Subject: Water-fed cleaning brush for our window poles

Hello,

We supply window cleaners who work from the ground with telescopic poles and purified water. They scrub, rinse and leave the glass to dry. We want our own water-fed cleaning brush for those poles, about 6,000 a year.

It should sweep between 270 and 340 mm in one pass, get into the corners of frames, and also shift stuck dirt without scratching the glass. Frames stand up to 70 mm proud of the glass; within that depth the bristles must touch first. Water has to arrive where the brush scrubs. Users also want a separate rinse, at least 220 mm wide, that works with the brush still on the glass. Each of the two supplies is an 8 mm hose, connected and freed by hand, giving 2 L/min at 2 to 4 bar. Grit gets into the rinse, so users must be able to clear it on the round. Some run the hose inside the pole, and it must be able to come out at the head.

The brush must tilt on the pole through at least 110 degrees, in steps of 15 degrees or finer. It must also swing sideways at least 40 degrees each way, to any angle, so that it stays level while the pole leans. Both are set by hand and must hold while scrubbing. Users push with up to 60 N along the pole, and sometimes one end of the brush catches on a frame with the same force.

Our poles end in a male Euro thread, 24 mm long. We take it as Tr 22 x 3 but have not measured one.

The head sits on top of a long pole, so please keep it under 500 g dry. It works outdoors, in sun and always wet, above freezing.

We are aiming for a cost of 25 euros a head, with tooling spread over three years.

Regards

## Design

**What the pole does to the brush**

The push and the caught end set the loads. I take the brush with its bristle tips on the glass and the neck standing up from the block.

- With the neck folded, 60 N along the pole acts across the neck at the tilt axis, 73 mm above the neck's seat: 60 × 0.073 = 4.4 N m.
- 60 N at the end of a 279 mm block gives 60 × 0.14 = 8.4 N m, as a twist about the neck or as a moment about the sideways swing.
- 60 N across the block's lower edge, 88.5 mm from the tilt axis, gives 5.3 N m on the tilt joint. With the neck swung 50 degrees, a caught end raises this to 60 × 0.181 = 10.9 N m.

**Bristles for corners and for stuck dirt**

One length of soft bristle reaches corners but folds when pushed; one length of short, stiff bristle scrubs but does not reach in. I use both. Two outer rings of nylon tufts stand 54 mm clear of the block. Inside them, boar tufts stand 42 mm clear, so they meet the glass only after 12 mm of push.

The outermost ring leans out 14 degrees. That takes the sweep to 305 mm on the 279 mm block and the width to 102 mm on the 76 mm block, so the bristle tips touch a frame before the hard parts beside them. There are 78 + 68 + 88 = 234 tufts.

The block is polypropylene: light, indifferent to water and available UV-stabilised. It is 13 mm thick, with a recessed, ribbed back and two cored channels.

**Water among the bristles**

Channels moulded into the block would need a cover with a long seal and tooling for it. Bought push-fit tees and 8 x 5 polyurethane tube need no tooling and come apart by hand. They add mass, but the cost aim decides for them.

The hose enters a centre tee. Two link tubes feed two side tees, and each of these feeds two jets. Four 1.5 mm orifices total 7.1 mm², so 2 L/min leaves at 4.7 m/s. A link tube carries half the flow at 0.85 m/s, about 3% of the orifices' velocity head, so the four share evenly. Tufts are left out at each jet.

**A rinse that clears the bristles**

The rinse bar lies along the upper edge of the block. A bar welded from two shells has a long seam under pressure. One moulded tube has none and can be rodded through, at the price of two slender cores. I choose the single piece, with a soft plug in each end that can be prised out.

Thirty 0.7 mm outlets at 8.6 mm pitch make a curtain 249 mm wide. They aim 35 degrees outward. Over the 65 mm down to the bristle tips a straight stream moves out 65 × tan 35° = 45.5 mm, to 89 mm from the centre line; the bristles end at 51 mm. The bar's outer face is at 48.5 mm, so the bristles still touch a frame first.

At the bar's ends the wall is 1.4 mm round a 3.1 mm radius: 0.4 MPa × 3.1 / 1.4 = 0.9 MPa.

**Two joints, held in two ways**

The sideways swing must stop at any angle. With 10 degree teeth the brush could sit 5 degrees off level, which is 24 mm over its length. So this joint holds by friction: a fork on the link squeezes a lug on the base plate.

I assume 1.5 N m of hand torque on an M6 knob, which gives 1.5 / (0.2 × 0.006) = 1,250 N. Bare nylon faces at a friction of 0.25 and 9.5 mm mean radius hold 2 × 0.25 × 1,250 × 0.0095 = 6 N m, short of 8.4. Two EPDM washers at an assumed 0.5 hold 12 N m. The 8.4 takes 0.35, which isn't shown for wet rubber; that friction, and the torque lost to the bolt's locking patch, must be measured.

The tilt may move in steps. A single plain face of 13 mm mean radius holds 0.25 × 1,250 × 0.013 = 4 N m, short of 5.3. A rubber face would hold 8 N m, short of 10.9. Thirty-six radial teeth carry the torque by shape and give 10 degree steps. Their 45 degree flanks push apart with at most 10.9 / 0.013 = 840 N, against the knob's 1,250 N. They are 1.4 mm high at the rim, so two turns of the knob, 2 mm, free them.

Base plate, link, socket and knobs are 30% glass-filled nylon 6, for strength, though it loses some of this when wet. The lug and the link's neck are cored as closed sections, which resist twist with little plastic.

**One pair of screws**

The base plate clamps the rinse bar's 2.5 mm tab to the block, so two 4.8 x 25 thread-forming screws hold both neck and bar. The 4.4 N m prises over the 16 mm from the screws to the plate's edge: 275 N, shared by two. Each screw has 16 mm in the block, 12 mm of it full thread. That is more than the block's thickness, so bosses reach 6 mm down among the bristles.

**Making 6,000 a year**

Over three years, each 1,000 euros of tooling adds about 6 cents a head.

- **Block:** moulded with its upright holes. The leaning holes are drilled, in only eight directions, and the jet seats are reamed.
- **Neck parts:** moulded, with slides for the fork, lug and bores.
- **Pole thread:** cut on a lathe. An unscrewing core costs more tooling and would fix a thread that nobody has measured.
- **Knobs:** one moulding, made round a nut, serves both joints.
- **Rinse bar:** moulded, then drilled.
- **End plugs:** moulded in TPU.
- **Jets:** turned from acetal, at 1.1 g each. In stainless steel they would weigh 6.1 g each and add 20 g to the head.

Filament, tubes, fittings, washers, screws, bolts and nuts are bought.

**Order of assembly**

1. Staple the inner tufts, then the outer ones, and trim them.
2. Press in the jets.
3. Fit the plugs and the push-fit union to the rinse bar and lay it on the block.
4. Build the neck: washers, link, bolt and knob, then socket, bolt and knob.
5. Drive both screws through plate and tab.
6. Push on the jet tubes, then add side tees, link tubes and centre tee.

**Check against the brief**

- **Sweep 270 to 340 mm:** met, 305 mm.
- **Corners, stuck dirt, no scratches:** to be tested on glass.
- **Bristles first within 70 mm:** met on a straight frame, by 2.4 mm at the rinse bar; near the bar's ends, where the tufts turn toward the corners, only 0.6 mm is left, on an assumed spread of the tufts, so it isn't sure there: those tufts must turn less. Higher up, the union is level with the bristles, and more than 140 mm from the glass the centre tee stands out past them.
- **Water where it scrubs:** four streams inside the bristles; to be tested.
- **Rinse 220 mm wide:** met, 249 mm. That it clears bristles pressed down to the boar is to be tested.
- **Two 8 mm hoses by hand, 2 L/min, 4 bar:** flow met (the jets' 4.7 m/s needs 0.11 bar and the rinse outlets' 2.9 m/s 0.04 bar, before losses), and tubes and fittings are rated 10 bar. The centre tee hangs only 25 mm above the rinse hose's port, so connecting and freeing that hose by hand is to be tested. The barbed joints and the rinse bar's end plugs are to be pressure-tested.
- **Clearing grit:** the bar opens at both ends; ease of prising is to be tested.
- **Hose inside the pole:** the 14 x 10.5 mm opening is large enough for it; the bend that the hose takes there is to be tested.
- **Tilt 110 degrees, steps of 15:** met; the teeth lock from 25 forward to 105 back, in tens.
- **Swing 40 degrees:** met, 50 each way. At full swing and full forward tilt the socket passes a side tee by about 1 mm, and the tees hang on their tubes, so they may touch; the stops must come in toward the 40 asked.
- **Set by hand:** met at the tilt knob. The union stands 9 mm in front of the swing knob, which is tight for fingers; if a hand can't reach 1.5 N m there, the union must move.
- **Holding while scrubbing:** to be tested; the swing relies on assumed friction and a firm hand.
- **60 N loads:** to be tested. The link's neck is the weak spot, at an estimated 50 MPa with one end caught. The screws hold in polypropylene, the weakest plastic in the load path.
- **Pole thread:** cut to Tr 22 x 3, 24 mm long; a real tip must be measured before release.
- **Under 500 g:** missed. I estimate about 635 g. The tufts alone are 78 × 1 + 68 × 0.8 + 88 × 0.72 = 196 g, and the second water circuit and the two joints add to the excess. More than 135 g must come off before release, through fewer tufts and a block cored out where they go. The model has neither of these changes yet. Half the tufts would save only 98 g, which leaves about 40 g to the block, so the two have to be worked out together, and scrubbing with fewer tufts tested.
- **Sun and wet:** to be tested.
- **25 euros:** not costed; parts, labour and tooling must be priced before release. Bought fittings, the shared knob and the turned thread serve it.

design.py (build123d, millimetres) builds the pieces and their assembly, and ends with product, the parts list, where each made piece names the folder of its shop programs. Its other words: bodies: what moves as one, the first standing still; joins: how the copies of a body hold; joints: a tree, each at 0 in the pose drawn; after: joints that move first; holds_by: the pair that keeps a setting, or hand, or load; stops: copies that meet at the end of a range; order: each copy with the way it comes from, and how far; show: about six seconds of the product at work; comes_out: pulls right out; yearly: how many are made in a year; spec: the ratings, loads, sizes and flows of such a product; turn: leaves its place by turning.

FILE: design.py
"""Water-fed window brush head: dual-trim block, four pencil jets, rinse bar and swivel neck."""
from math import atan2, copysign, cos, degrees, dist, radians, tan

from build123d import *


DRAFT, PIN_DRAFT = 1, 0.55
DRILL_POINT = tan(radians(31))  # height over radius of a 118 degree point
UP = (Align.CENTER, Align.CENTER, Align.MIN)

# Block
BLOCK_L, BLOCK_W, BLOCK_H, BLOCK_R = 279, 76, 13, 4
STEP_IN, STEP_H = 3, 2  # the raised back
RECESS_W, RECESS_DEPTH, RIB = 63, 3, 2.5
RECESS_FROM, RECESS_TO = 58, 132.5
CHANNEL_L, CHANNEL_W, CHANNEL_DEPTH = 200, 8, 10.5  # cored from the back between the boar rows
SCREW_X, SCREW_D = 39, 4.8
SCREW_L, PILOT_D, PILOT_DEPTH, BOSS_H = 25, 3.4, 17, 6

# Tufts
TRIM, TUFT_PITCH, FRONT_TUFTS, OUTER_LEAN, OUTER_D, TIP_D = 54, 8.7, 32, 14, 5, 8.5
FAN_TUFTS, FAN = 5, 30  # the last tufts of the long rows turn toward the corner, all at one angle
ROWS, ROW_PITCH, TUFT_DEPTH, CORE_D = 9, 8.3, 8, 2.8
BOAR_TRIM, INNER_D, INNER_TIP_D, STRAND_D = 42, 4.5, 7, 1.2
WEDGE = 0.2  # a tuft's fold and staple are this much wider than its hole

# Jets
JET_XS, JET_Y = (65, 113), -ROW_PITCH
COLLAR_D, COLLAR_H, COLLAR_EDGE = 11, 3, 0.3
JET_HOLE, JET_D, JET_L, JET_NOSE, JET_BORE, ORIFICE, ORIFICE_L = 6, 6.08, 14.5, 2, 3.5, 1.5, 5
KNURL_FROM, KNURL_TO = 2, 9  # the shank is knurled between these depths below the collar
BARBS, BARB_PITCH, BARB_LAND, BARB_CREST, BARB_D, BARB_ROOT, BARB_TIP = 3, 5, 1.5, 0.5, 6.2, 5.2, 4.6

# Tubes and push-fit ports, for standard 8 mm (5/16 inch) tube
TUBE_D, TUBE_BORE, SWELL_D = 8, 5, 9.2
PORT_D, PORT_L, GUIDE_D, GUIDE_H, WAIST_D = 15, 10, 14, 1.5, 12.5
BUTTON_L, BUTTON_W, BUTTON_H, BUTTON_GAP = 16.5, 15, 2.5, 1
INSERT, GRIP_D, SLEEVE_D, SLEEVE_L, SKIRT_D, PASSAGE = 17, 7.92, 10, 5, 12, 6
TEE_ARM, UNION_ARM, EYELET_AT, EYELET_D, EYELET_HOLE, EYELET_L = 24.5, 21.5, 9.5, 6.5, 3.2, 14
ARCH_Y, ARCH_Z, ARCH_LEAN = -46, 154.5, 28  # the centre tee
ARCH_R, ARCH_ANGLE, JET_TUBE_EASE = 65, 34, (14, 17)  # how the tubes bend: to a radius of 20 at the tightest

# Rinse bar
BAR_L, BAR_W, BAR_H, BAR_Y = 270, 10, 9, -43.5
FLANGE_T, FLANGE_BACK, TAB_L, TAB_BACK = 2.5, -24, 114, 32
SLOT_X, SLOT_Y, SLOT_L, SLOT_W = 117, -31, 22, 4
BRACE_FOOT, BRACE_TOP, BRACE_H, BRACE_GAP = 22, 10.5, 10.5, 4
STEM_L, STEM_TIP_D, STEM_ROOT_R, STEM_BORE = INSERT + 0.5, 7.9, 0.7, 4.6  # 8 mm at the seal of its push-fit port
BORE_END_D, BORE_MID_D = 6.2, 3.8
PLUG_D, PLUG_L, PLUG_HEAD_D, PLUG_HEAD_H, PLUG_BORE = 6.6, 8, 8.5, 1, 3.6
OUTLETS, OUTLET_PITCH = 30, 8.6
OUTLET_D, OUTLET_LEAN = 0.7, 35  # the streams pass over the tufts even when these are splayed to the boar's trim

# Neck
PLATE_L, PLATE_W, PLATE_H, PLATE_R, NECK_WALL = 103, 32, 6.5, 6, 3
SWIVEL_H, LINK_L, LINK_W, NECK_D = 25, 48, 30, 26
SHOULDER_Z, STEP_Z, STEP_FALL = 20, 30, 3.5
LUG_T, LUG_R, LUG_WALL, LUG_ROOT_R = 12, 13.5, 3.5, 2.5
FORK_W, ROOF_Z, SWING, KEEL = 12.9, 18, 50, 10  # a keel of twice this angle runs between the lug's horns
WASHER_D, WASHER_BORE, WASHER_T, WASHER_SUNK = 24, 13, 1.5, 1
DISC_D, DISC_RIM, DISC_BACK_D, TEETH, TOOTH_H = 32, 4, 22, 36, 1.4
DISC_POCKET = 7.5
LEAN, TILT, KNOB_TURNS = -5.5, 35, (28, -5)
TILT_FORWARD, TILT_BACK, HORN_T = 26, 108.8, 4.5  # the socket's shoulder meets the link's horn, and its neck
SOCKET_L, MOUTH_D, WAIST_Z, SOCKET_FOOT = 110, 32, 60, 17.5
HOSE_Z, HOSE_D, HOSE_L = 31, 11, 14
FLUTE_FROM, FLUTE_TO, FLUTE_AT = 21, 60, 7.5
POLE_MAJOR, POLE_MINOR, POLE_PITCH, POLE_FLANKS = 22.5, 19, 3, 30  # Euro pole thread, taken as Tr 22 x 3 (ISO 2904)
POLE_LEAD_IN, POLE_L, POLE_ROOT_W, POLE_RELIEF = 6, 24, 1.1, 4.15
KNOB_D, KNOB_H, LOBES, LOBE_D, HUB_D, HUB_H = 35, 14, 4, 8, 16, 3
BOLT_D, BOLT_L, BOLT_PLAIN, BOLT_PITCH, BOLT_HOLE, HEX_AF, HEAD_H = 6, 35, 17, 1, 6.3, 10, 4  # ISO 4014 M6
SWIVEL_SEAT, ANGLE_SEAT, RIBBED_AF = 11.5, 10, 9.7  # where the heads bear, and the width over their crush ribs
NUT_H, NUT_Z = 5.2, 2.5

BACK_Z = TRIM + BLOCK_H
PLATE_Z = BACK_Z + FLANGE_T
BORE_Z, BRACE_Z = FLANGE_T - BAR_H / 2, FLANGE_T + BRACE_H
SWIVEL_Z = PLATE_Z + SWIVEL_H
COLLAR_Z = BACK_Z + COLLAR_H
BARB_L = BARBS * BARB_PITCH
HALF = NECK_D / 2
TOOTH_ROOT = TOOTH_H / 2 + 0.1
JETS = [(side * x, JET_Y) for side in (-1, 1) for x in JET_XS]
SCREWS = [(-SCREW_X, 0), (SCREW_X, 0)]
SWIVEL_HEAD, ANGLE_HEAD = Rot(-90, 0, 0) * Pos(0, 0, SWIVEL_SEAT), Rot(0, -90, 0) * Pos(0, 0, ANGLE_SEAT)

# The manifold lies in a plane that leans toward the rinse bar. A tee's run is x, its branch y.
ARCH = Pos(0, ARCH_Y, ARCH_Z) * Rot(90 + ARCH_LEAN, 0, 0)
ARCH_END = Pos(TEE_ARM, -ARCH_R) * Rot(0, 0, -ARCH_ANGLE) * Pos(0, ARCH_R)
SIDE_TEE = ARCH_END * Pos(TEE_ARM, 0) * Rot(180, 0, 0)
SIDES = {-1: ARCH * Rot(0, 180, 0), 1: ARCH}
TEES = [ARCH, SIDES[-1] * SIDE_TEE, SIDES[1] * SIDE_TEE]
TEE_PORTS = [turn * Pos(0, 0, TEE_ARM) for turn in (Rot(0, -90, 90), Rot(0, 90, 90), Rot(-90, 0, 0))]
UNION_PORTS = [turn * Pos(0, 0, UNION_ARM) for turn in (Rot(180, 0, 0), Rot(0, 0, 0))]


def tuft_holes(ring):
    """(x, y, heading) of the holes in a ring: 0 the outer nylon, 1 the second, 2 the three rows of boar"""
    holes = []
    for row in range(ROWS):
        count = FRONT_TUFTS - row % 2
        for k in range(count):
            x, y = (k - (count - 1) / 2) * TUFT_PITCH, (row - (ROWS - 1) / 2) * ROW_PITCH
            from_side, from_end = min(row, ROWS - 1 - row), min(k, count - 1 - k)
            fan = FAN * (from_end < FAN_TUFTS) if from_side == 0 else 90
            over_channel = abs(y) < 1.5 * ROW_PITCH and row % 2 and abs(x) < CHANNEL_L / 2
            if min(from_side, from_end, 2) == ring and not over_channel and all(dist((x, y), p) > OUTER_D for p in JETS + SCREWS):
                holes.append((x, y, copysign(90 - copysign(fan, x), y) % 360))
    return holes


def tuft_places(ring, z=0):
    return [Pos(x, y, z) * Rot(0, 0, heading) for x, y, heading in tuft_holes(ring)]


def tuft_pilot():
    """The largest upright core that lies within a hole of the outer ring, which leans toward +x"""
    depth = TUFT_DEPTH * cos(radians(OUTER_LEAN)) - 0.5
    shift = depth * tan(radians(OUTER_LEAN)) / 2
    with BuildPart() as pilot:
        with BuildSketch():
            Circle(OUTER_D / 2 - 0.02)
        with BuildSketch(Plane.XY.offset(depth)), Locations((-shift, 0)):
            Ellipse(OUTER_D / 2 - shift - 0.1, OUTER_D / 2 - 0.55 * shift)
        loft()
    return pilot.part


def make_block_blank():
    """The block as moulded. Holes and pilots are cored against sink, where a tufting machine would drill a solid foamed blank"""
    bay = RECESS_TO - RECESS_FROM
    with BuildPart() as block:
        with BuildSketch():
            RectangleRounded(BLOCK_L, BLOCK_W, BLOCK_R)
        extrude(amount=BLOCK_H - STEP_H, taper=DRAFT)
        with BuildSketch(Plane.XY.offset(BLOCK_H - STEP_H)):
            RectangleRounded(BLOCK_L - 2 * STEP_IN, BLOCK_W - 2 * STEP_IN, BLOCK_R)
        extrude(amount=STEP_H, taper=10)
        with BuildSketch() as ribs:
            with Locations((RECESS_FROM + bay / 2, 0), (-RECESS_FROM - bay / 2, 0)):
                for way in (-1, 1):
                    Rectangle(dist((0, 0), (bay, RECESS_W)), RIB, way * degrees(atan2(RECESS_W, bay)))
            Rectangle(2 * RECESS_FROM, RIB)  # under the rinse bar's tab
            with Locations((0, 0), *SCREWS):
                Rectangle(RIB, RECESS_W)
        with BuildSketch(Plane.XY.offset(BLOCK_H)) as recesses:
            Rectangle(2 * RECESS_TO, RECESS_W)
            add(ribs.sketch, mode=Mode.SUBTRACT)
            with GridLocations(2 * RECESS_FROM - RIB, 0, 2, 1):
                Rectangle(RIB, RECESS_W, mode=Mode.SUBTRACT)
            fillet(recesses.vertices(), 1)
        extrude(amount=-RECESS_DEPTH, taper=DRAFT, mode=Mode.SUBTRACT)
        with Locations(Pos(0, 0, BLOCK_H - RECESS_DEPTH)):
            with Locations(*JETS):
                Cone(COLLAR_D / 2 + 0.5, COLLAR_D / 2, RECESS_DEPTH, align=UP)
            with Locations(*SCREWS):
                Cone(SCREW_D + 0.5, SCREW_D, RECESS_DEPTH, align=UP)
        with BuildSketch(Plane.XY.offset(BLOCK_H)) as channels:
            with GridLocations(0, 2 * ROW_PITCH, 1, 2):
                Rectangle(CHANNEL_L, CHANNEL_W)
            add(ribs.sketch, mode=Mode.SUBTRACT)
            with Locations(*JETS):
                Rectangle(COLLAR_D, COLLAR_D, mode=Mode.SUBTRACT)
            fillet(channels.vertices(), 1)
        extrude(amount=-CHANNEL_DEPTH, taper=DRAFT, mode=Mode.SUBTRACT)
        with BuildSketch(), Locations(*SCREWS):  # bosses among the tufts take the screws' tips
            Circle(SCREW_D)
        extrude(amount=-BOSS_H, taper=DRAFT)
        with Locations(*JETS):  # pilots for the jets' seats
            Cone(JET_HOLE / 2 - 0.5, JET_HOLE / 2 - 0.3, BLOCK_H, align=UP, mode=Mode.SUBTRACT)
        with Locations(Pos(0, 0, BLOCK_H - PILOT_DEPTH)), Locations(*SCREWS):
            Cone(PILOT_D / 2 - 0.08, PILOT_D / 2 + 0.08, PILOT_DEPTH, align=UP, mode=Mode.SUBTRACT)
        with GridLocations(BLOCK_L - 2 * STEP_IN, 2 * ROW_PITCH, 2, ROWS // 2):  # small cores where the rows leave the ends solid
            Cone(CORE_D / 2, CORE_D / 2 - 0.1, TUFT_DEPTH, align=UP, mode=Mode.SUBTRACT)
        with Locations(*tuft_places(0)):
            add(tuft_pilot(), mode=Mode.SUBTRACT)
        with Locations(*tuft_places(1), *tuft_places(2)):
            Cone(INNER_D / 2, INNER_D / 2 - TUFT_DEPTH * tan(radians(PIN_DRAFT)), TUFT_DEPTH, align=UP, mode=Mode.SUBTRACT)
    return block.part


def make_block():
    with BuildPart() as block:
        add(make_block_blank())
        with Locations(*tuft_places(0)), Locations(Rot(0, -OUTER_LEAN, 0)):  # flat-bottomed holes at the tufts' lean
            Cylinder(OUTER_D / 2, 2 * TUFT_DEPTH, mode=Mode.SUBTRACT)
        with Locations(*JETS):
            Cylinder(JET_HOLE / 2, BLOCK_H, align=UP, mode=Mode.SUBTRACT)
    return block.part


def make_outer_tuft():
    with BuildPart() as tuft:
        with Locations(Rot(0, -OUTER_LEAN, 0) * Pos(0, 0, -1)):
            Cylinder((OUTER_D + WEDGE) / 2, TUFT_DEPTH + 1, align=UP)
        for z, d in ((0, OUTER_D), (-TRIM, TIP_D)):
            with BuildSketch(Plane((-z * tan(radians(OUTER_LEAN)), 0, z))):
                Circle(d / 2)
        loft()
    return tuft.part


def make_inner_tuft(length):
    with BuildPart() as tuft:
        Cylinder((INNER_D + WEDGE) / 2, TUFT_DEPTH, align=UP)
        for out, angle in [(0, 0)] + [(1, 60 * k) for k in range(6)]:
            for z, d in ((0, INNER_D), (-length, INNER_TIP_D)):
                with BuildSketch(Plane.XY.offset(z)), Locations(Rot(0, 0, angle) * Pos(out * (d - STRAND_D) / 2, 0)):
                    RegularPolygon(STRAND_D / 2, 6)
            loft()
    return tuft.part


def jet_outline():
    """(r, z) from the nozzle's tip to the end of the barbs; the collar's underside is z = 0."""
    points = [((JET_D - JET_NOSE) / 2, -JET_L), (JET_D / 2, JET_NOSE - JET_L), (JET_D / 2, 0), (COLLAR_D / 2, 0),
              (COLLAR_D / 2, COLLAR_H - COLLAR_EDGE), (COLLAR_D / 2 - COLLAR_EDGE, COLLAR_H)]
    for k in range(BARBS):
        z = COLLAR_H + k * BARB_PITCH
        points += [(BARB_ROOT / 2, z), (BARB_ROOT / 2, z + BARB_LAND), (BARB_D / 2, z + BARB_LAND), (BARB_D / 2, z + BARB_LAND + BARB_CREST)]
    return points + [(BARB_TIP / 2, COLLAR_H + BARB_L)]


def make_jet():
    cone = (JET_BORE - ORIFICE) / 2 * DRILL_POINT
    with BuildPart() as jet:
        with BuildSketch(Plane.XZ):
            Polygon(*jet_outline(), (JET_BORE / 2, COLLAR_H + BARB_L), (JET_BORE / 2, ORIFICE_L - JET_L + cone),
                    (ORIFICE / 2, ORIFICE_L - JET_L), (ORIFICE / 2, -JET_L), align=None)
        revolve(axis=Axis.Z)
    return jet.part


def make_fitting(ports, arm, eyelets=()):
    """The body of a push-fit fitting; each port's origin is the face of its button."""
    mouth = -BUTTON_H - BUTTON_GAP - GUIDE_H
    with BuildPart() as body:
        with Locations(*ports):
            with Locations((0, 0, -arm)):
                Cylinder(WAIST_D / 2, arm + mouth, align=UP)
            with Locations((0, 0, mouth - PORT_L)):
                Cylinder(PORT_D / 2, PORT_L, align=UP)
        chamfer([e for e in body.edges().filter_by(GeomType.CIRCLE) if abs(e.radius - PORT_D / 2) < 0.01], 0.5)
        for x, y in eyelets:
            with Locations((x, y)):
                Cylinder(EYELET_D / 2, EYELET_L)
                with Locations((-x / 4, -y / 4)):
                    Box(EYELET_AT / 2, EYELET_AT / 2, 2)
                Hole(EYELET_HOLE / 2)
        with Locations(*ports):
            Hole(SKIRT_D / 2, BUTTON_H + SLEEVE_L + 1 + BUTTON_GAP)
            Hole(GRIP_D / 2, INSERT)
            Hole(PASSAGE / 2, arm)
    return body.part


def make_guide():
    with BuildPart() as guide:
        for d, depth in ((GUIDE_D, GUIDE_H), (SKIRT_D, SLEEVE_L - BUTTON_GAP)):
            with BuildSketch(Plane.XY.offset(-BUTTON_H - BUTTON_GAP)):
                Circle(d / 2)
                Circle(SLEEVE_D / 2, mode=Mode.SUBTRACT)
            extrude(amount=-depth)
    return guide.part


def make_button():
    with BuildPart() as button:
        with BuildSketch():
            SlotOverall(BUTTON_L, BUTTON_W)
        extrude(amount=-BUTTON_H)
        fillet(button.edges().filter_by(Plane.XY), 1)
        with Locations((0, 0, -BUTTON_H - SLEEVE_L - 1)):
            Cylinder(SLEEVE_D / 2 - 0.05, SLEEVE_L + 1, align=UP)
            Cone(SLEEVE_D / 2 - 0.05, SLEEVE_D / 2 + 0.4, 1, align=UP)  # lip behind the guide
        CounterSinkHole(TUBE_D / 2 + 0.15, TUBE_D / 2 + 0.7)
    return button.part


def make_link_tube():
    end = Plane(ARCH_END)
    with BuildPart() as tube:
        with BuildLine():
            Line((TEE_ARM - INSERT, 0), (TEE_ARM, 0))
            TangentArc((TEE_ARM, 0), end.origin, tangent=(1, 0))
            Line(end.origin, end.origin + end.x_dir * INSERT)
        with BuildSketch(Plane.YZ.offset(TEE_ARM - INSERT)):
            Circle(TUBE_D / 2)
            Circle(TUBE_BORE / 2, mode=Mode.SUBTRACT)
        sweep()
    return tube.part


def make_jet_tube(side, outer):
    """From a jet's collar up into a side tee; each barb swells its foot."""
    port = Plane(Pos(-side * JET_XS[outer], -JET_Y, -COLLAR_Z) * SIDES[side] * SIDE_TEE * TEE_PORTS[1 if outer else 2])
    top, grip, ease = Vector(0, 0, BARB_L + 1), BARB_D / 2 - 0.2, JET_TUBE_EASE[outer]
    with BuildPart() as tube:
        with BuildLine():
            Bezier(top, top + Vector(0, 0, ease), port.origin + port.z_dir * ease, port.origin)
            Line(port.origin, port.origin - port.z_dir * INSERT)
        with BuildSketch(Plane(top)):
            Circle(TUBE_D / 2)
            Circle(TUBE_BORE / 2, mode=Mode.SUBTRACT)
        sweep()
        with BuildSketch(Plane.XZ):
            rings = [(SWELL_D / 2 - 0.25 * (k % 2 == 0), k * BARB_PITCH / 2) for k in range(2 * BARBS)]
            Polygon((grip, 0), *rings, (TUBE_D / 2, top.Z), (TUBE_BORE / 2, top.Z), (grip, BARB_L - 3), align=None)
        revolve(axis=Axis.Z)
    return tube.part


def bar_core(side):
    """One half of the rinse bar's bore, from the inlet to an end"""
    return Solid.make_cone(BORE_MID_D / 2, BORE_END_D / 2, BAR_L / 2, Plane((0, BAR_Y, BORE_Z), z_dir=(side, 0, 0)))


def make_rinse_bar_blank():
    """Tube, flange, tab and braced inlet as moulded, in one piece; z = 0 is the block's back."""
    lean, stem_lean = BAR_H / 2 * tan(radians(DRAFT)), STEM_L * tan(radians(PIN_DRAFT))
    with BuildPart() as bar:
        with BuildSketch() as flange:
            with Locations((0, (BAR_Y + FLANGE_BACK) / 2)):
                Rectangle(BAR_L, FLANGE_BACK - BAR_Y)
            with Locations((0, (FLANGE_BACK + TAB_BACK) / 2)):
                Rectangle(TAB_L, TAB_BACK - FLANGE_BACK)
            fillet(flange.vertices().filter_by_position(Axis.Y, FLANGE_BACK, TAB_BACK), 5)
            with Locations((-SLOT_X, SLOT_Y), (SLOT_X, SLOT_Y)):
                SlotOverall(SLOT_L, SLOT_W, mode=Mode.SUBTRACT)
            with Locations(*SCREWS):
                Circle(SCREW_D / 2 + 0.2, mode=Mode.SUBTRACT)
        extrude(amount=FLANGE_T)
        with BuildSketch(Plane.YZ), Locations((BAR_Y, BORE_Z)):
            RectangleRounded(BAR_W, BAR_H, BAR_H / 2 - 0.01)
            Polygon((-BAR_W / 2, 0), (BAR_W / 2, 0), (BAR_W / 2 - lean, BAR_H / 2), (lean - BAR_W / 2, BAR_H / 2), align=None)
        extrude(amount=BAR_L / 2, both=True)
        for z, length, width in ((FLANGE_T, BRACE_FOOT, BAR_W - 2 * lean), (BRACE_Z, BRACE_TOP, BAR_W - 5 * lean)):
            with BuildSketch(Plane.XY.offset(z)), Locations((0, BAR_Y)):
                Rectangle(length, width)
        loft()
        with BuildSketch(Plane.XY.offset(FLANGE_T)), Locations((0, BAR_Y)), GridLocations(BRACE_FOOT + BRACE_TOP, 0, 2, 1):
            RectangleRounded(BRACE_FOOT - 1, BRACE_GAP, 1)
        extrude(amount=BRACE_H, taper=-DRAFT, mode=Mode.SUBTRACT)
        with Locations((0, BAR_Y, BRACE_Z)):  # stem for an 8 mm push-fit port
            Cone(STEM_TIP_D / 2 + stem_lean, STEM_TIP_D / 2, STEM_L, align=UP)
        root, tip = bar.edges().filter_by(GeomType.CIRCLE).filter_by_position(Axis.Z, BRACE_Z, BRACE_Z + STEM_L).sort_by(Axis.Z)
        fillet(root, STEM_ROOT_R)
        chamfer(tip, 0.5)
        with Locations((0, BAR_Y, BORE_Z)):
            Cone(BORE_MID_D / 2 + 0.1, STEM_BORE / 2, BRACE_Z + STEM_L - BORE_Z, align=UP, mode=Mode.SUBTRACT)
        add([bar_core(-1), bar_core(1)], mode=Mode.SUBTRACT)
    return bar.part


def outlet_places():
    """On the bore's axis; each stream leaves along -z."""
    return [Pos((k - (OUTLETS - 1) / 2) * OUTLET_PITCH, BAR_Y, BORE_Z) * Rot(-OUTLET_LEAN, 0, 0) for k in range(OUTLETS)]


def make_rinse_bar():
    with BuildPart() as bar:
        add(make_rinse_bar_blank())
        with Locations(*outlet_places()), Locations((0, 0, -BAR_W)):
            Cylinder(OUTLET_D / 2, BAR_W, align=UP, mode=Mode.SUBTRACT)
    return bar.part


def make_end_plug():
    """A soft bung, prised out to flush the bar; the water presses its hollow shank against the bore"""
    with BuildPart() as plug:
        with BuildSketch(Plane.XZ):
            Polygon((0, PLUG_HEAD_H), (PLUG_HEAD_D / 2, PLUG_HEAD_H), (PLUG_HEAD_D / 2, 0), (PLUG_D / 2, 0), (PLUG_D / 2 - 0.1, 1.5 - PLUG_L),
                    (PLUG_D / 2 - 0.5, -PLUG_L), (PLUG_BORE / 2, -PLUG_L), (PLUG_BORE / 2 - 0.1, -1), (0, -1), align=None)
        revolve(axis=Axis.Z)
    return plug.part

def make_base_plate():
    horn_z = SWIVEL_H + LINK_W / 2 / tan(radians(SWING + KEEL))  # the horns' faces point at the pivot
    core_w, web = LUG_T - 2 * LUG_WALL, BOLT_HOLE / 2 + RIB
    with BuildPart() as plate:
        with BuildSketch():
            RectangleRounded(PLATE_L, PLATE_W, PLATE_R)
        extrude(amount=PLATE_H, taper=DRAFT)
        fillet(plate.faces().sort_by(Axis.Z)[-1].edges(), 0.8)
        with BuildSketch(Plane.XZ):
            Polygon((-LINK_W / 2 - 0.4, PLATE_H), (LINK_W / 2 + 0.4, PLATE_H), (LINK_W / 2, horn_z), (0, SWIVEL_H), (-LINK_W / 2, horn_z), align=None)
            with Locations((0, SWIVEL_H)):
                Circle(LUG_R)
        extrude(amount=LUG_T / 2, both=True)
        fillet(plate.faces().filter_by_position(Axis.Z, PLATE_H, PLATE_H + 0.01)[0].inner_wires()[0].edges(), LUG_ROOT_R)
        for side in (-1, 1):  # seats for the friction washers
            with BuildSketch(Plane.XZ.offset(side * LUG_T / 2)), Locations((0, SWIVEL_H)):
                Circle(WASHER_D / 2 + 0.2)
            extrude(amount=-side * WASHER_SUNK, mode=Mode.SUBTRACT)
        with Locations(Pos(0, 0, SWIVEL_H) * Rot(90, 0, 0)):
            Hole(BOLT_HOLE / 2)
        with BuildSketch():  # ribbed underside
            RectangleRounded(PLATE_L - 2 * NECK_WALL, PLATE_W - 2 * NECK_WALL, PLATE_R - NECK_WALL)
            Rectangle(PLATE_L, 2, mode=Mode.SUBTRACT)
            Rectangle(LINK_W, LUG_T, mode=Mode.SUBTRACT)
            with GridLocations(2 * SCREW_X / 3, 0, 4, 1):
                Rectangle(2, PLATE_W, mode=Mode.SUBTRACT)
            with Locations(*SCREWS):
                Circle(SCREW_D + 0.5, mode=Mode.SUBTRACT)
        extrude(amount=PLATE_H - NECK_WALL, taper=DRAFT, mode=Mode.SUBTRACT)
        # The lug is a closed box: cored beside, below and above its bolt
        with BuildSketch(), GridLocations(LINK_W / 2 - NECK_WALL + web, 0, 2, 1):
            RectangleRounded(LINK_W / 2 - NECK_WALL - web, core_w, 1)
        extrude(amount=SWIVEL_H + 4, taper=PIN_DRAFT, mode=Mode.SUBTRACT)
        for z, length, depth in ((0, BOLT_HOLE, SWIVEL_H - web), (SWIVEL_H + LUG_R, 2 * web, web - LUG_R + 0.5)):
            with BuildSketch(Plane.XY.offset(z)):
                RectangleRounded(length, core_w, 1)
            extrude(amount=depth, taper=DRAFT, mode=Mode.SUBTRACT)
        with Locations(*SCREWS):
            Hole(SCREW_D / 2 + 0.2, 2 * PLATE_H)
    return plate.part


def make_friction_washer():
    with BuildPart() as washer:
        with BuildSketch():
            Circle(WASHER_D / 2)
            Circle(WASHER_BORE / 2, mode=Mode.SUBTRACT)
        extrude(amount=WASHER_T)
    return washer.part


def head_pocket():
    """A bolt's head is pressed in between six tapered crush ribs; z = 0 is its seat"""
    with BuildPart() as pocket:
        with BuildSketch():
            RegularPolygon(HEX_AF / 2 + 0.1, 6, major_radius=False)
        extrude(amount=HEAD_H, taper=-DRAFT)
        with PolarLocations(RIBBED_AF / 2 + 0.7, 6, 30):
            Cone(0.7, 0.5, HEAD_H, align=UP, mode=Mode.SUBTRACT)
    return pocket.part


def disc_cuts():
    """What the mould takes from a toothed disc about z: grooves, relief, pockets, notches and bolt hole. The teeth's middle plane is z = 0."""
    inner, slope = DISC_BACK_D / 2 - 1, TOOTH_H / DISC_D
    with BuildPart() as groove:
        for r in (inner - 1, DISC_D / 2 + 1):
            w = 1.5 * r * tan(radians(180 / TEETH))
            with BuildSketch(Plane.YZ.offset(r)):
                Polygon((0, slope * r), (-w, -2 * slope * r), (w, -2 * slope * r), align=None)
        loft(ruled=True)
    with BuildPart() as cuts:
        with PolarLocations(0, TEETH):
            add(groove.part)
        Cylinder(inner, 2 * TOOTH_ROOT)
        with BuildSketch():  # six spokes lead the bolt's pull out to the teeth
            Circle(inner - 0.9)
            Circle(HEX_AF / 2 + 1.5, mode=Mode.SUBTRACT)
            for k in range(3):
                Rectangle(DISC_D, RIB, 30 + 60 * k, mode=Mode.SUBTRACT)
        extrude(amount=DISC_POCKET, taper=DRAFT)
        with BuildSketch(Plane.XY.offset(DISC_RIM)), PolarLocations(DISC_BACK_D / 2 + 3.4, 7, -132, 308):
            Rectangle(6, 5.6)
        extrude(amount=HALF, taper=-2 * DRAFT)
        with Locations((0, 0, -1)):
            Cone(BOLT_HOLE / 2, BOLT_HOLE / 2 + 0.25, HALF + 1, align=UP)
    return cuts.part


def make_disc():
    """Its face stands beyond the crests, so that the grooves leave them pointed."""
    with BuildPart() as disc:
        with BuildSketch(Plane.XZ):
            Polygon((0, -0.55 * TOOTH_H), (DISC_D / 2 - 0.05, -0.55 * TOOTH_H), (DISC_D / 2, TOOTH_ROOT), (DISC_D / 2 - 0.04, DISC_RIM),
                    (DISC_BACK_D / 2, HALF), (0, HALF), align=None)
        revolve(axis=Axis.Z)
    return disc.part


def fork_core():
    """The fork's slot round its keel, and two pockets that leave head and neck as closed sections"""
    draft, keel = tan(radians(PIN_DRAFT)), ROOF_Z * tan(radians(KEEL))
    with BuildPart() as core:
        with BuildSketch(Plane.YZ):  # the draft leads the washers in, and is gone once the rear cheek is sprung shut
            Polygon(*[(side * (FORK_W / 2 - z * draft), z) for side, z in ((-1, -LINK_W), (1, -LINK_W), (1, ROOF_Z), (-1, ROOF_Z))], align=None)
        extrude(amount=LINK_W / 2 + 3, both=True)
        with BuildSketch(Plane.XY.offset(ROOF_Z)), Locations((0, FORK_W / 2 - 1.5)):  # the keel stands clear of the rear cheek
            Rectangle(2 * keel, FORK_W, align=(Align.CENTER, Align.MAX))
        extrude(amount=LUG_R + 0.5 - ROOF_Z, taper=KEEL, mode=Mode.SUBTRACT)
        for side, top in ((-1, STEP_Z - 2 * NECK_WALL), (1, LINK_L - HALF)):
            with BuildSketch(Plane.XY.offset(ROOF_Z)) as pocket:
                Circle(HALF - 0.5 - NECK_WALL)
                with Locations((side * (keel + 0.3 + HALF / 2), 0)):
                    Rectangle(HALF, LUG_T + 0.4, mode=Mode.INTERSECT)
                fillet(pocket.vertices(), 1)
            extrude(amount=top - ROOF_Z, taper=DRAFT)
    return core.part


def link_slot():
    """Cores the head above the keel, from behind"""
    with BuildPart() as slot:
        with BuildSketch(Plane.XZ.offset(-HALF)), Locations((0, SHOULDER_Z + 0.5)):
            RectangleRounded(NECK_WALL, STEP_Z - SHOULDER_Z - 4, 1, align=(Align.CENTER, Align.MIN))
        extrude(amount=NECK_D - 4, taper=PIN_DRAFT)
    return slot.part


def make_link():
    """Fork on the swivel's axis y, toothed disc on the angle joint's axis x."""
    disc, cheek = Plane((0, 0, LINK_L), x_dir=(0, 0, 1), z_dir=(1, 0, 0)), FORK_W / 2 + NECK_WALL
    with BuildPart() as link:
        with BuildSketch(Plane.XZ):
            Circle(LINK_W / 2)
            Rectangle(LINK_W, SHOULDER_Z, align=(Align.CENTER, Align.MIN))
        extrude(amount=HALF, both=True)
        chamfer([e for e in link.edges().filter_by(Plane.XZ) if e.center().Z < SHOULDER_Z], 2)
        with BuildSketch(Plane.XY.offset(SHOULDER_Z)) as shoulder:
            Rectangle(LINK_W, NECK_D)
            chamfer(shoulder.vertices(), 2)
        with BuildSketch(Plane.XY.offset(SHOULDER_Z + 5)):
            Circle(HALF - 0.5)
        loft()
        with Locations((0, 0, SHOULDER_Z)):
            Cylinder(HALF - 0.5, LINK_L - SHOULDER_Z, align=UP)
        with BuildSketch(Plane.XZ) as room:  # for the socket's disc
            Polygon((TOOTH_ROOT, STEP_Z), (TOOTH_ROOT, LINK_L), (-HALF, LINK_L), (-HALF, STEP_Z - STEP_FALL), align=None)
            fillet(room.vertices().group_by(Axis.X)[-1].sort_by(Axis.Y)[0], 1.5)
        extrude(amount=HALF, both=True, mode=Mode.SUBTRACT)
        with Locations(disc):
            add(make_disc())
            add(disc_cuts(), mode=Mode.SUBTRACT)
        with BuildSketch(Plane.YZ.offset(TOOTH_ROOT)), Locations(Pos(0, LINK_L) * Rot(0, 0, TILT_FORWARD)):  # the horn that stops the socket
            Polygon((0, DISC_D / 2 - 1), (-5, SOCKET_FOOT), (0.5 - HALF, SOCKET_FOOT), (0.5 - DISC_D / 2, 0), (-HALF, 0), (-8, 8), align=None)
        extrude(amount=HORN_T, taper=DRAFT)
        with BuildSketch(Plane.YZ):  # the rear cheek is thin, so that the knob springs it onto the washers
            Polygon((cheek, -LINK_W), (HALF, -LINK_W), (HALF, SHOULDER_Z + 4), (cheek, ROOF_Z - 1), align=None)
        extrude(amount=LINK_W, both=True, mode=Mode.SUBTRACT)
        with BuildSketch(Plane.XZ.offset(-cheek)):  # boss for the bolt's head
            Circle(HUB_D / 2 + 0.5)
        extrude(amount=cheek - SWIVEL_SEAT - HEAD_H, taper=DRAFT)
        with BuildSketch(Plane.XZ.offset(HALF)):  # pockets round the knob's boss
            Circle(LINK_W / 2 - 4)
            Rectangle(LINK_W - 8, SHOULDER_Z - 0.5, align=(Align.CENTER, Align.MIN))
            Circle(HUB_D / 2, mode=Mode.SUBTRACT)
            with GridLocations(HUB_D - 4, 0, 2, 1):
                Rectangle(2, 2 * SHOULDER_Z, mode=Mode.SUBTRACT)
        extrude(amount=cheek - HALF, taper=DRAFT, mode=Mode.SUBTRACT)
        add([fork_core(), link_slot(), SWIVEL_HEAD * head_pocket()], mode=Mode.SUBTRACT)
        with Locations(Rot(90, 0, 0)):
            Hole(BOLT_HOLE / 2)
    return link.part


def socket_bore():
    """Hose passage, the thread's core and the lead-in for the pole tip"""
    core, floor = POLE_MINOR / 2 - 0.1, SOCKET_FOOT + 3.5
    with BuildPart() as bore:
        with BuildSketch(Plane.XZ):
            Polygon((0, floor), (core - 0.8, floor), (core, SOCKET_L - POLE_LEAD_IN), (MOUTH_D / 2 - NECK_WALL, SOCKET_L), (0, SOCKET_L), align=None)
        revolve(axis=Axis.Z)
        with BuildSketch(Plane.XY.offset(floor)):  # cores the arm above the disc
            Circle(core - 0.9)
            with Locations((HALF - NECK_WALL, 0)):
                Rectangle(NECK_D, NECK_D, mode=Mode.SUBTRACT)
        extrude(amount=DISC_BACK_D / 2 + 0.5 - floor, taper=7)
    return bore.part


def hose_opening():
    with BuildPart() as opening:
        with BuildSketch(Plane.XZ), Locations((0, HOSE_Z)):
            SlotOverall(HOSE_L, HOSE_D - 0.5, rotation=90)
        extrude(amount=2 * NECK_D, taper=-DRAFT)
    return opening.part


def make_socket_blank():
    """The socket as moulded; z runs from the angle joint's axis toward the pole."""
    disc = Plane((0, 0, 0), x_dir=(0, 0, -1), z_dir=(-1, 0, 0))
    with BuildPart() as socket:
        with BuildSketch(Plane.XZ):
            Polygon((0, 0), (HALF - 0.5, 0), (HALF, SOCKET_FOOT), (HALF, WAIST_Z), (MOUTH_D / 2, SOCKET_L), (0, SOCKET_L), align=None)
        revolve(axis=Axis.Z)
        fillet(socket.faces().sort_by(Axis.Z)[-1].edges(), 1)
        with BuildSketch(Plane.XZ):  # room for the link's disc
            Polygon((-TOOTH_ROOT, 0), (HALF, 0), (HALF, SOCKET_FOOT + 3), (HORN_T + 3, SOCKET_FOOT + 0.1), (-TOOTH_ROOT, SOCKET_FOOT - 0.05), align=None)
        extrude(amount=HALF, both=True, mode=Mode.SUBTRACT)
        with Locations(disc):
            add(make_disc())
            add(disc_cuts(), mode=Mode.SUBTRACT)
        add([socket_bore(), hose_opening(), ANGLE_HEAD * head_pocket()], mode=Mode.SUBTRACT)
        for side in (-1, 1):  # flutes
            with BuildSketch(Plane.YZ.offset(side * FLUTE_AT)), GridLocations(2 * FLUTE_AT + 8, 0, 2, 1), Locations((0, (FLUTE_FROM + FLUTE_TO) / 2)):
                SlotOverall(FLUTE_TO - FLUTE_FROM, 8, rotation=90)
            extrude(amount=side * HALF, taper=-2 * DRAFT, mode=Mode.SUBTRACT)
    return socket.part


def make_socket():
    """The pole thread is cut on the lathe in place of an unscrewing core"""
    end, inside = SOCKET_L - POLE_LEAD_IN - POLE_L, POLE_MINOR / 2 - 0.2
    mouth_w = POLE_ROOT_W + (POLE_MAJOR - 2 * inside) * tan(radians(POLE_FLANKS / 2))
    with BuildPart() as turn:
        with BuildLine():
            Helix(POLE_PITCH, POLE_PITCH, inside)
        with BuildSketch(Plane.XZ):
            Polygon((inside, -mouth_w / 2), (POLE_MAJOR / 2, -POLE_ROOT_W / 2), (POLE_MAJOR / 2, POLE_ROOT_W / 2), (inside, mouth_w / 2), align=None)
        sweep(is_frenet=True)
    with BuildPart() as socket:
        add(make_socket_blank())
        with Locations((0, 0, end - POLE_RELIEF)):
            Cylinder(POLE_MINOR / 2, SOCKET_L, align=UP, mode=Mode.SUBTRACT)
            Cylinder(POLE_MAJOR / 2 + 0.1, POLE_RELIEF, align=UP, mode=Mode.SUBTRACT)
        for z in range(end - POLE_PITCH, SOCKET_L, POLE_PITCH):
            with Locations((0, 0, z + 0.5)):
                add(turn.part, mode=Mode.SUBTRACT)
    return socket.part


def make_nut():
    with BuildPart() as nut:
        with BuildSketch():
            RegularPolygon(HEX_AF / 2, 6, major_radius=False)
            Circle(BOLT_D / 2, mode=Mode.SUBTRACT)
        extrude(amount=NUT_H)
    return nut.part


def make_knob():
    reach = (KNOB_D - LOBE_D) / 2
    with BuildPart() as knob:
        Cone(HUB_D / 2 - 0.2, HUB_D / 2, HUB_H, align=UP)
        for z, inset in ((HUB_H, 0), (KNOB_H, 0.25)):
            with BuildSketch(Plane.XY.offset(z)) as star:
                for k in range(LOBES // 2):
                    SlotOverall(KNOB_D - 2 * inset, LOBE_D - 2 * inset, rotation=k * 360 / LOBES)
                fillet([v for v in star.vertices() if dist((v.X, v.Y), (0, 0)) < LOBE_D], 8 + inset)
        loft(ruled=True)
        fillet(knob.faces().sort_by(Axis.Z)[-1].edges(), 0.8)
        with BuildSketch(Plane.XY.offset(KNOB_H)), PolarLocations(reach - 1.5, LOBES):
            SlotOverall(6.5, 3.5)
        extrude(amount=HUB_H + 2.5 - KNOB_H, taper=DRAFT, mode=Mode.SUBTRACT)
        with BuildSketch(Plane.XY.offset(KNOB_H)):
            Circle(HEX_AF / 2 + 0.5)
        extrude(amount=NUT_Z + NUT_H + 2 - KNOB_H, taper=DRAFT, mode=Mode.SUBTRACT)
        with BuildSketch(Plane.XY.offset(NUT_Z)):  # the moulded-in nut
            RegularPolygon(HEX_AF / 2, 6, major_radius=False)
        extrude(amount=NUT_H, mode=Mode.SUBTRACT)
        Hole(BOLT_HOLE / 2)
    return knob.part


def make_bolt():
    with BuildPart() as bolt:
        with BuildSketch():
            RegularPolygon(HEX_AF / 2, 6, major_radius=False)
        extrude(amount=HEAD_H)
        with Locations((0, 0, -BOLT_L)):
            Cylinder(BOLT_D / 2, BOLT_L, align=UP)
    return bolt.part


def make_screw():
    with BuildPart() as screw:
        with BuildSketch(Plane.XZ):
            with BuildLine():
                Polyline((3, 3.9), (0, 3.9), (0, -SCREW_L), (0.5, -SCREW_L), (SCREW_D / 2, 3.8 - SCREW_L), (SCREW_D / 2, 0), (4.55, 0), (4.55, 1.8))
                RadiusArc((4.55, 1.8), (3, 3.9), -2.5)
            make_face()
        revolve(axis=Axis.Z)
        with BuildSketch(Plane.XY.offset(3.9)):  # cross recess
            Rectangle(5, 1.1)
            Rectangle(1.1, 5)
        extrude(amount=-2.5, mode=Mode.SUBTRACT)
    return screw.part


LINK = Pos(0, 0, SWIVEL_Z) * Rot(0, LEAN, 0)
SOCKET = LINK * Pos(0, 0, LINK_L) * Rot(-TILT, 0, 0)
UNION = Pos(0, BAR_Y, PLATE_Z + BRACE_H + STEM_L - INSERT + UNION_ARM)
KNOBS = [face * Pos(0, 0, HALF) * Rot(0, 0, turn) for face, turn in zip((LINK * Rot(90, 0, 0), SOCKET * Rot(0, 90, 0)), KNOB_TURNS)]

if __name__ == "__main__":
    outer, second, boar = make_outer_tuft(), make_inner_tuft(TRIM), make_inner_tuft(BOAR_TRIM)
    tee = make_fitting(TEE_PORTS, TEE_ARM, [(-EYELET_AT, EYELET_AT), (EYELET_AT, EYELET_AT)])
    jet, guide, button, link_tube = make_jet(), make_guide(), make_button(), make_link_tube()
    knob, nut, bolt, screw, plug, washer = make_knob(), make_nut(), make_bolt(), make_screw(), make_end_plug(), make_friction_washer()
    assembly = Compound(children=[
        Pos(0, 0, TRIM) * make_block(),  # Block-1
        *[place * outer for place in tuft_places(0, TRIM)],  # Outer tuft
        *[place * second for place in tuft_places(1, TRIM)],  # Second tuft
        *[place * boar for place in tuft_places(2, TRIM)],  # Boar tuft
        *[Pos(x, y, BACK_Z) * jet for x, y in JETS],  # Jet
        Pos(0, 0, BACK_Z) * make_rinse_bar(),  # Rinse bar-1
        *[Pos(side * BAR_L / 2, BAR_Y, BACK_Z + BORE_Z) * Rot(0, side * 90, 0) * plug for side in SIDES],  # End plug
        UNION * make_fitting(UNION_PORTS, UNION_ARM),  # Union-1
        *[UNION * port * guide for port in UNION_PORTS],  # Union guide
        *[UNION * port * button for port in UNION_PORTS],  # Union button
        Pos(0, 0, PLATE_Z) * make_base_plate(),  # Base plate-1
        *[Pos(x, y, PLATE_Z + PLATE_H) * screw for x, y in SCREWS],  # Screw
        *[Pos(0, 0, SWIVEL_Z) * Rot(-side * 90, 0, 0) * Pos(0, 0, LUG_T / 2 - WASHER_SUNK) * washer for side in SIDES],  # Friction washer
        LINK * make_link(),  # Link-1
        SOCKET * make_socket(),  # Socket-1
        LINK * SWIVEL_HEAD * bolt,  # Bolt-1
        SOCKET * ANGLE_HEAD * bolt,  # Bolt-2
        *[place * knob for place in KNOBS],  # Knob
        *[place * Pos(0, 0, NUT_Z) * nut for place in KNOBS],  # Nut
        *[place * tee for place in TEES],  # Tee
        *[place * port * guide for place in TEES for port in TEE_PORTS],  # Tee guide
        *[place * port * button for place in TEES for port in TEE_PORTS],  # Tee button
        *[place * link_tube for place in SIDES.values()],  # Link tube
        Pos(*JETS[0], COLLAR_Z) * make_jet_tube(-1, False),  # Left inner tube-1
        Pos(*JETS[1], COLLAR_Z) * make_jet_tube(-1, True),  # Left outer tube-1
        Pos(*JETS[2], COLLAR_Z) * make_jet_tube(1, False),  # Right inner tube-1
        Pos(*JETS[3], COLLAR_Z) * make_jet_tube(1, True),  # Right outer tube-1
    ])

GLASS_NYLON = {"material": "PA6-GF30", "finish": "#2b2c2f plastic"}
NYLON = {"bought": "tuft of nylon bristle 0.3 mm, with stainless staple", "material": "nylon bristle", "finish": "white plastic", "grams": 0.8}
TUBE = {"bought": "polyether polyurethane tube 8 x 5, 10 bar, cut to length", "material": "TPU", "finish": "black plastic", "flexible": True, "tube": TUBE_D}
JET_TUBES = ["Left inner tube", "Left outer tube", "Right inner tube", "Right outer tube"]
FITTINGS = {"Tee": "push-fit tee, 8 mm tube, water, 10 bar", "Union": "push-fit straight union, 8 mm tube, water, 10 bar"}
TUFTS = [f"{name} tuft-{k + 1}" for ring, name in ((2, "Boar"), (1, "Second"), (0, "Outer")) for k in range(len(tuft_holes(ring)))]
FITTING_PARTS = {"": {"material": "PBT", "finish": "#232427 plastic"}, " guide": {"material": "brass", "finish": "nickel"},
                 " button": {"material": "acetal (POM)", "finish": "#e01822 plastic"}}

ACROSS, FORWARD = Plane(LINK).x_dir, Vector(0, -1, 0)
SWIVEL_OFF, ANGLE_OFF = [360 * (BOLT_L - seat - HALF - NUT_Z + 0.5) / BOLT_PITCH for seat in (SWIVEL_SEAT, ANGLE_SEAT)]  # degrees until a knob leaves its bolt
TEE_PLANES = [Plane(place) for place in TEES]


def fitting(unit, k, ports):
    """The copies of one bought fitting."""
    return [f"{unit}-{k + 1}"] + [f"{unit} {part}-{k * ports + p + 1}" for part in ("guide", "button") for p in range(ports)]


product = {
    "name": "Water-fed window brush head",
    "yearly": 6000,
    "pieces": {
        "Block": {"folder": "block", "material": "PP", "finish": "#d2202c plastic"},  # a UV-stabilised grade
        "Jet": {"folder": "jet", "material": "acetal (POM)", "finish": "black plastic"},
        "Rinse bar": {"folder": "rinse_bar", **GLASS_NYLON, "finish": "black plastic"},
        "End plug": {"folder": "end_plug", "material": "TPU", "finish": "black plastic"},
        "Base plate": {"folder": "base_plate", **GLASS_NYLON},
        "Link": {"folder": "link", **GLASS_NYLON},
        "Socket": {"folder": "socket", **GLASS_NYLON},
        "Knob": {"folder": "knob", **GLASS_NYLON},
        "Outer tuft": {**NYLON, "grams": 1},  # bristle and staple wire are bought in bulk, and the tufting machine forms each tuft
        "Second tuft": NYLON,
        "Boar tuft": {**NYLON, "bought": "tuft of boar bristle, with stainless staple", "material": "boar bristle", "finish": "#8a847c plastic", "grams": 0.72},
        **{name: TUBE for name in ["Link tube", *JET_TUBES]},
        **{unit + part: {"bought": sold, **look} for unit, sold in FITTINGS.items() for part, look in FITTING_PARTS.items()},
        "Screw": {"bought": f"TAPPING {SCREW_D}x{SCREW_L}", "material": "stainless steel 304", "finish": "stainless steel"},
        "Bolt": {"bought": f"hexagon bolt ISO 4014 M{BOLT_D} x {BOLT_L}, part-threaded, with nylon locking patch", "material": "stainless steel 304", "finish": "stainless steel",
                 "threads": [{"male": True, "d": BOLT_D, "pitch": BOLT_PITCH, "from": [0, 0, -BOLT_PLAIN], "to": [0, 0, -BOLT_L]}]},
        "Friction washer": {"bought": f"flat rubber washer {WASHER_BORE} x {WASHER_D} x {WASHER_T}, EPDM 80 Shore A", "material": "rubber EPDM", "finish": "black rubber"},
        "Nut": {"bought": "ISO4032 M6", "material": "stainless steel 304", "finish": "stainless steel"},
    },
    "bodies": {
        "head": ["Block-1"],
        "link": ["Link-1", "Bolt-1"],
        "swivel knob": ["Knob-1", "Nut-1"],
        "socket": ["Socket-1", "Bolt-2"],
        "angle knob": ["Knob-2", "Nut-2"],
        "jet button": ["Tee button-3"],  # the nine buttons that are not at an inlet slide likewise
        "rinse button": ["Union button-2"],
    },
    "joins": [
        *[[tuft, "Block-1", "press"] for tuft in TUFTS],  # each is held by its staple, which bites into the hole's wall
        *[[f"Jet-{k + 1}", "Block-1", "press"] for k in range(len(JETS))],
        *[[f"{tube}-1", f"Jet-{k + 1}", "press"] for k, tube in enumerate(JET_TUBES)],  # stretched over the barbs
        # In each push-fit port a toothed ring holds the tube or stem and an O-ring seals it
        ["Union-1", "Rinse bar-1", "press"],
        *[[f"{tube}-1", f"Tee-{k // 2 + 2}", "press"] for k, tube in enumerate(JET_TUBES)],
        *[[f"Link tube-{k}", f"Tee-{tee}", "press"] for k in (1, 2) for tee in (1, k + 1)],
        *[[f"Tee guide-{k + 1}", f"Tee-{k // 3 + 1}", "press"] for k in range(9)],
        *[[f"Union guide-{k}", "Union-1", "press"] for k in (1, 2)],
        ["Bolt-1", "Link-1", "press"],  # each head bites into its pocket's crush ribs
        ["Bolt-2", "Socket-1", "press"],
        *[[f"End plug-{k}", "Rinse bar-1", "press"] for k in (1, 2)],
        *[[f"Knob-{k}", f"Nut-{k}", "overmould"] for k in (1, 2)],
    ],

    "joints": [
        {"name": "swivel", "type": "hinge", "on": "head", "moves": "link", "at": LINK.position, "axis": [0, 1, 0], "range": [-SWING - LEAN, SWING - LEAN],
         "after": {"swivel knob": 180}, "holds_by": ["Friction washer-1", "Link-1"]},
        # Both knobs are drawn tight; this one squeezes the cheeks onto the friction washers
        {"name": "swivel knob", "type": "screw", "on": "link", "moves": "swivel knob", "at": LINK.position, "axis": FORWARD, "pitch": BOLT_PITCH,
         "range": [0, SWIVEL_OFF], "comes_out": True},
        {"name": "angle", "type": "turn-slide", "on": "link", "moves": "socket", "at": SOCKET.position, "axis": -ACROSS,
         "range": {"slide": [0, 2 * BOLT_PITCH], "turn": [-TILT_FORWARD - TILT, TILT_BACK - TILT]},
         "after": {"angle knob": 720, "angle.slide": 2 * BOLT_PITCH}, "holds_by": ["Socket-1", "Link-1"]},
        {"name": "angle knob", "type": "screw", "on": "socket", "moves": "angle knob", "at": SOCKET.position, "axis": ACROSS, "pitch": BOLT_PITCH,
         "range": [0, ANGLE_OFF], "comes_out": True},
        {"name": "jet release", "type": "slide", "on": "head", "moves": "jet button", "at": ARCH.position, "axis": -TEE_PLANES[0].y_dir, "range": [0, BUTTON_GAP]},
        {"name": "rinse release", "type": "slide", "on": "head", "moves": "rinse button", "at": UNION.position, "axis": [0, 0, -1], "range": [0, BUTTON_GAP]},
    ],
    "stops": [
        *[{"joint": "swivel", "at": way * SWING - LEAN, "between": ["Link-1", "Base plate-1"]} for way in (-1, 1)],
        {"joint": "angle.slide", "at": 2 * BOLT_PITCH, "between": ["Knob-2", "Link-1"]},
        *[{"joint": "angle.turn", "at": end - TILT, "between": ["Socket-1", "Link-1"]} for end in (-TILT_FORWARD, TILT_BACK)],
    ],
    "order": [
        {"put": ["Block-1"]},
        # The tufts are stapled in long and trimmed afterwards
        {"put": [t for t in TUFTS if not t.startswith("Outer")], "from": [0, 0, -1], "travel": TRIM + 10},
        *[{"put": [f"Outer tuft-{k + 1}"], "from": -Plane(place * Rot(0, -OUTER_LEAN, 0)).z_dir, "travel": TRIM + 15} for k, place in enumerate(tuft_places(0))],
        {"put": [f"Jet-{k + 1}" for k in range(len(JETS))], "from": [0, 0, 1], "travel": 30},
        {"group": "bar", "steps": [
            {"put": ["Rinse bar-1"]},
            *[{"put": [f"End plug-{k + 1}"], "from": [side, 0, 0], "travel": 12} for k, side in enumerate(SIDES)],
            {"put": fitting("Union", 0, 2), "from": [0, 0, 1], "travel": 25}]},
        {"put": ["@bar"], "from": [0, 0, 1], "travel": 40},
        {"group": "swivel knob", "steps": [{"put": ["Nut-1"]}, {"put": ["Knob-1"], "from": FORWARD, "travel": 20}]},
        {"group": "angle knob", "steps": [{"put": ["Nut-2"]}, {"put": ["Knob-2"], "from": ACROSS, "travel": 20}]},
        {"group": "neck", "steps": [
            {"put": ["Base plate-1"]},
            *[{"put": [f"Friction washer-{k + 1}"], "from": [0, side, 0], "travel": 15} for k, side in enumerate(SIDES)],
            {"put": ["Link-1"], "from": [0, 0, 1], "travel": 35},
            {"put": ["Bolt-1"], "from": -FORWARD, "travel": 45},
            {"put": ["@swivel knob"], "from": FORWARD, "travel": 20},
            {"put": ["Socket-1"], "from": -ACROSS, "travel": 35},
            {"put": ["Bolt-2"], "from": -ACROSS, "travel": 45},
            {"put": ["@angle knob"], "from": ACROSS, "travel": 20}]},
        {"put": ["@neck"], "from": [0, 0, 1], "travel": 60},
        {"put": ["Screw-1", "Screw-2"], "from": [0, 0, 1], "travel": 25},
        # The tubes are cut straight, and are bent by hand into one port after another
        {"put": [f"{tube}-1" for tube in JET_TUBES], "from": [0, 0, 1], "travel": 25},
        *[{"put": fitting("Tee", k, 3), "from": -TEE_PLANES[k].x_dir, "travel": 25} for k in (1, 2)],
        *[{"put": [f"Link tube-{k}"], "from": -TEE_PLANES[k].x_dir, "travel": 20} for k in (1, 2)],
        {"put": fitting("Tee", 0, 3), "from": TEE_PLANES[0].y_dir, "travel": 30},
    ],
    "spec": {
        "size": [305, None, 245],
        "loads": [{"on": "Socket-1", "newtons": 60, "way": -Plane(SOCKET).z_dir, "at": (SOCKET * Pos(0, 0, SOCKET_L - POLE_LEAD_IN)).position},
                  {"on": "Block-1", "newtons": 60, "way": [0, 1, 0], "at": [RECESS_TO, -BLOCK_W / 2, TRIM + 5]},  # one end catches on a frame
                  {"in": "Rinse bar-1", "bar": 4}],
        "flows": [
            *[{"of": "water", "bar": 4, "in": (ARCH * Pos(0, TEE_ARM - 10)).position, "out": [x, y, BACK_Z - JET_L + 2.5], "bore": 1.25} for x, y in JETS],
            {"of": "water", "bar": 4, "in": (UNION * Pos(0, 0, UNION_ARM - 10)).position, "out": (Pos(0, 0, BACK_Z) * outlet_places()[0] * Pos(0, 0, 0.5 - BAR_H / 2)).position, "bore": 0.7}],
    },
    "show": [
        {"move": {"angle knob": 720}, "seconds": 0.8},
        {"move": {"angle.slide": 2 * BOLT_PITCH}, "seconds": 0.2},
        {"move": {"angle.turn": 20}, "seconds": 0.7},
        {"move": {"angle.slide": 0}, "seconds": 0.2},
        {"move": {"angle knob": 0}, "seconds": 0.8},
        {"move": {"swivel knob": 180}, "seconds": 0.4},
        {"move": {"swivel": 40}, "seconds": 0.9},
        {"move": {"swivel": -35}, "seconds": 1.3},
        {"move": {"swivel": 0}, "seconds": 0.7},
        {"move": {"swivel knob": 0}, "seconds": 0.4},
    ],
}
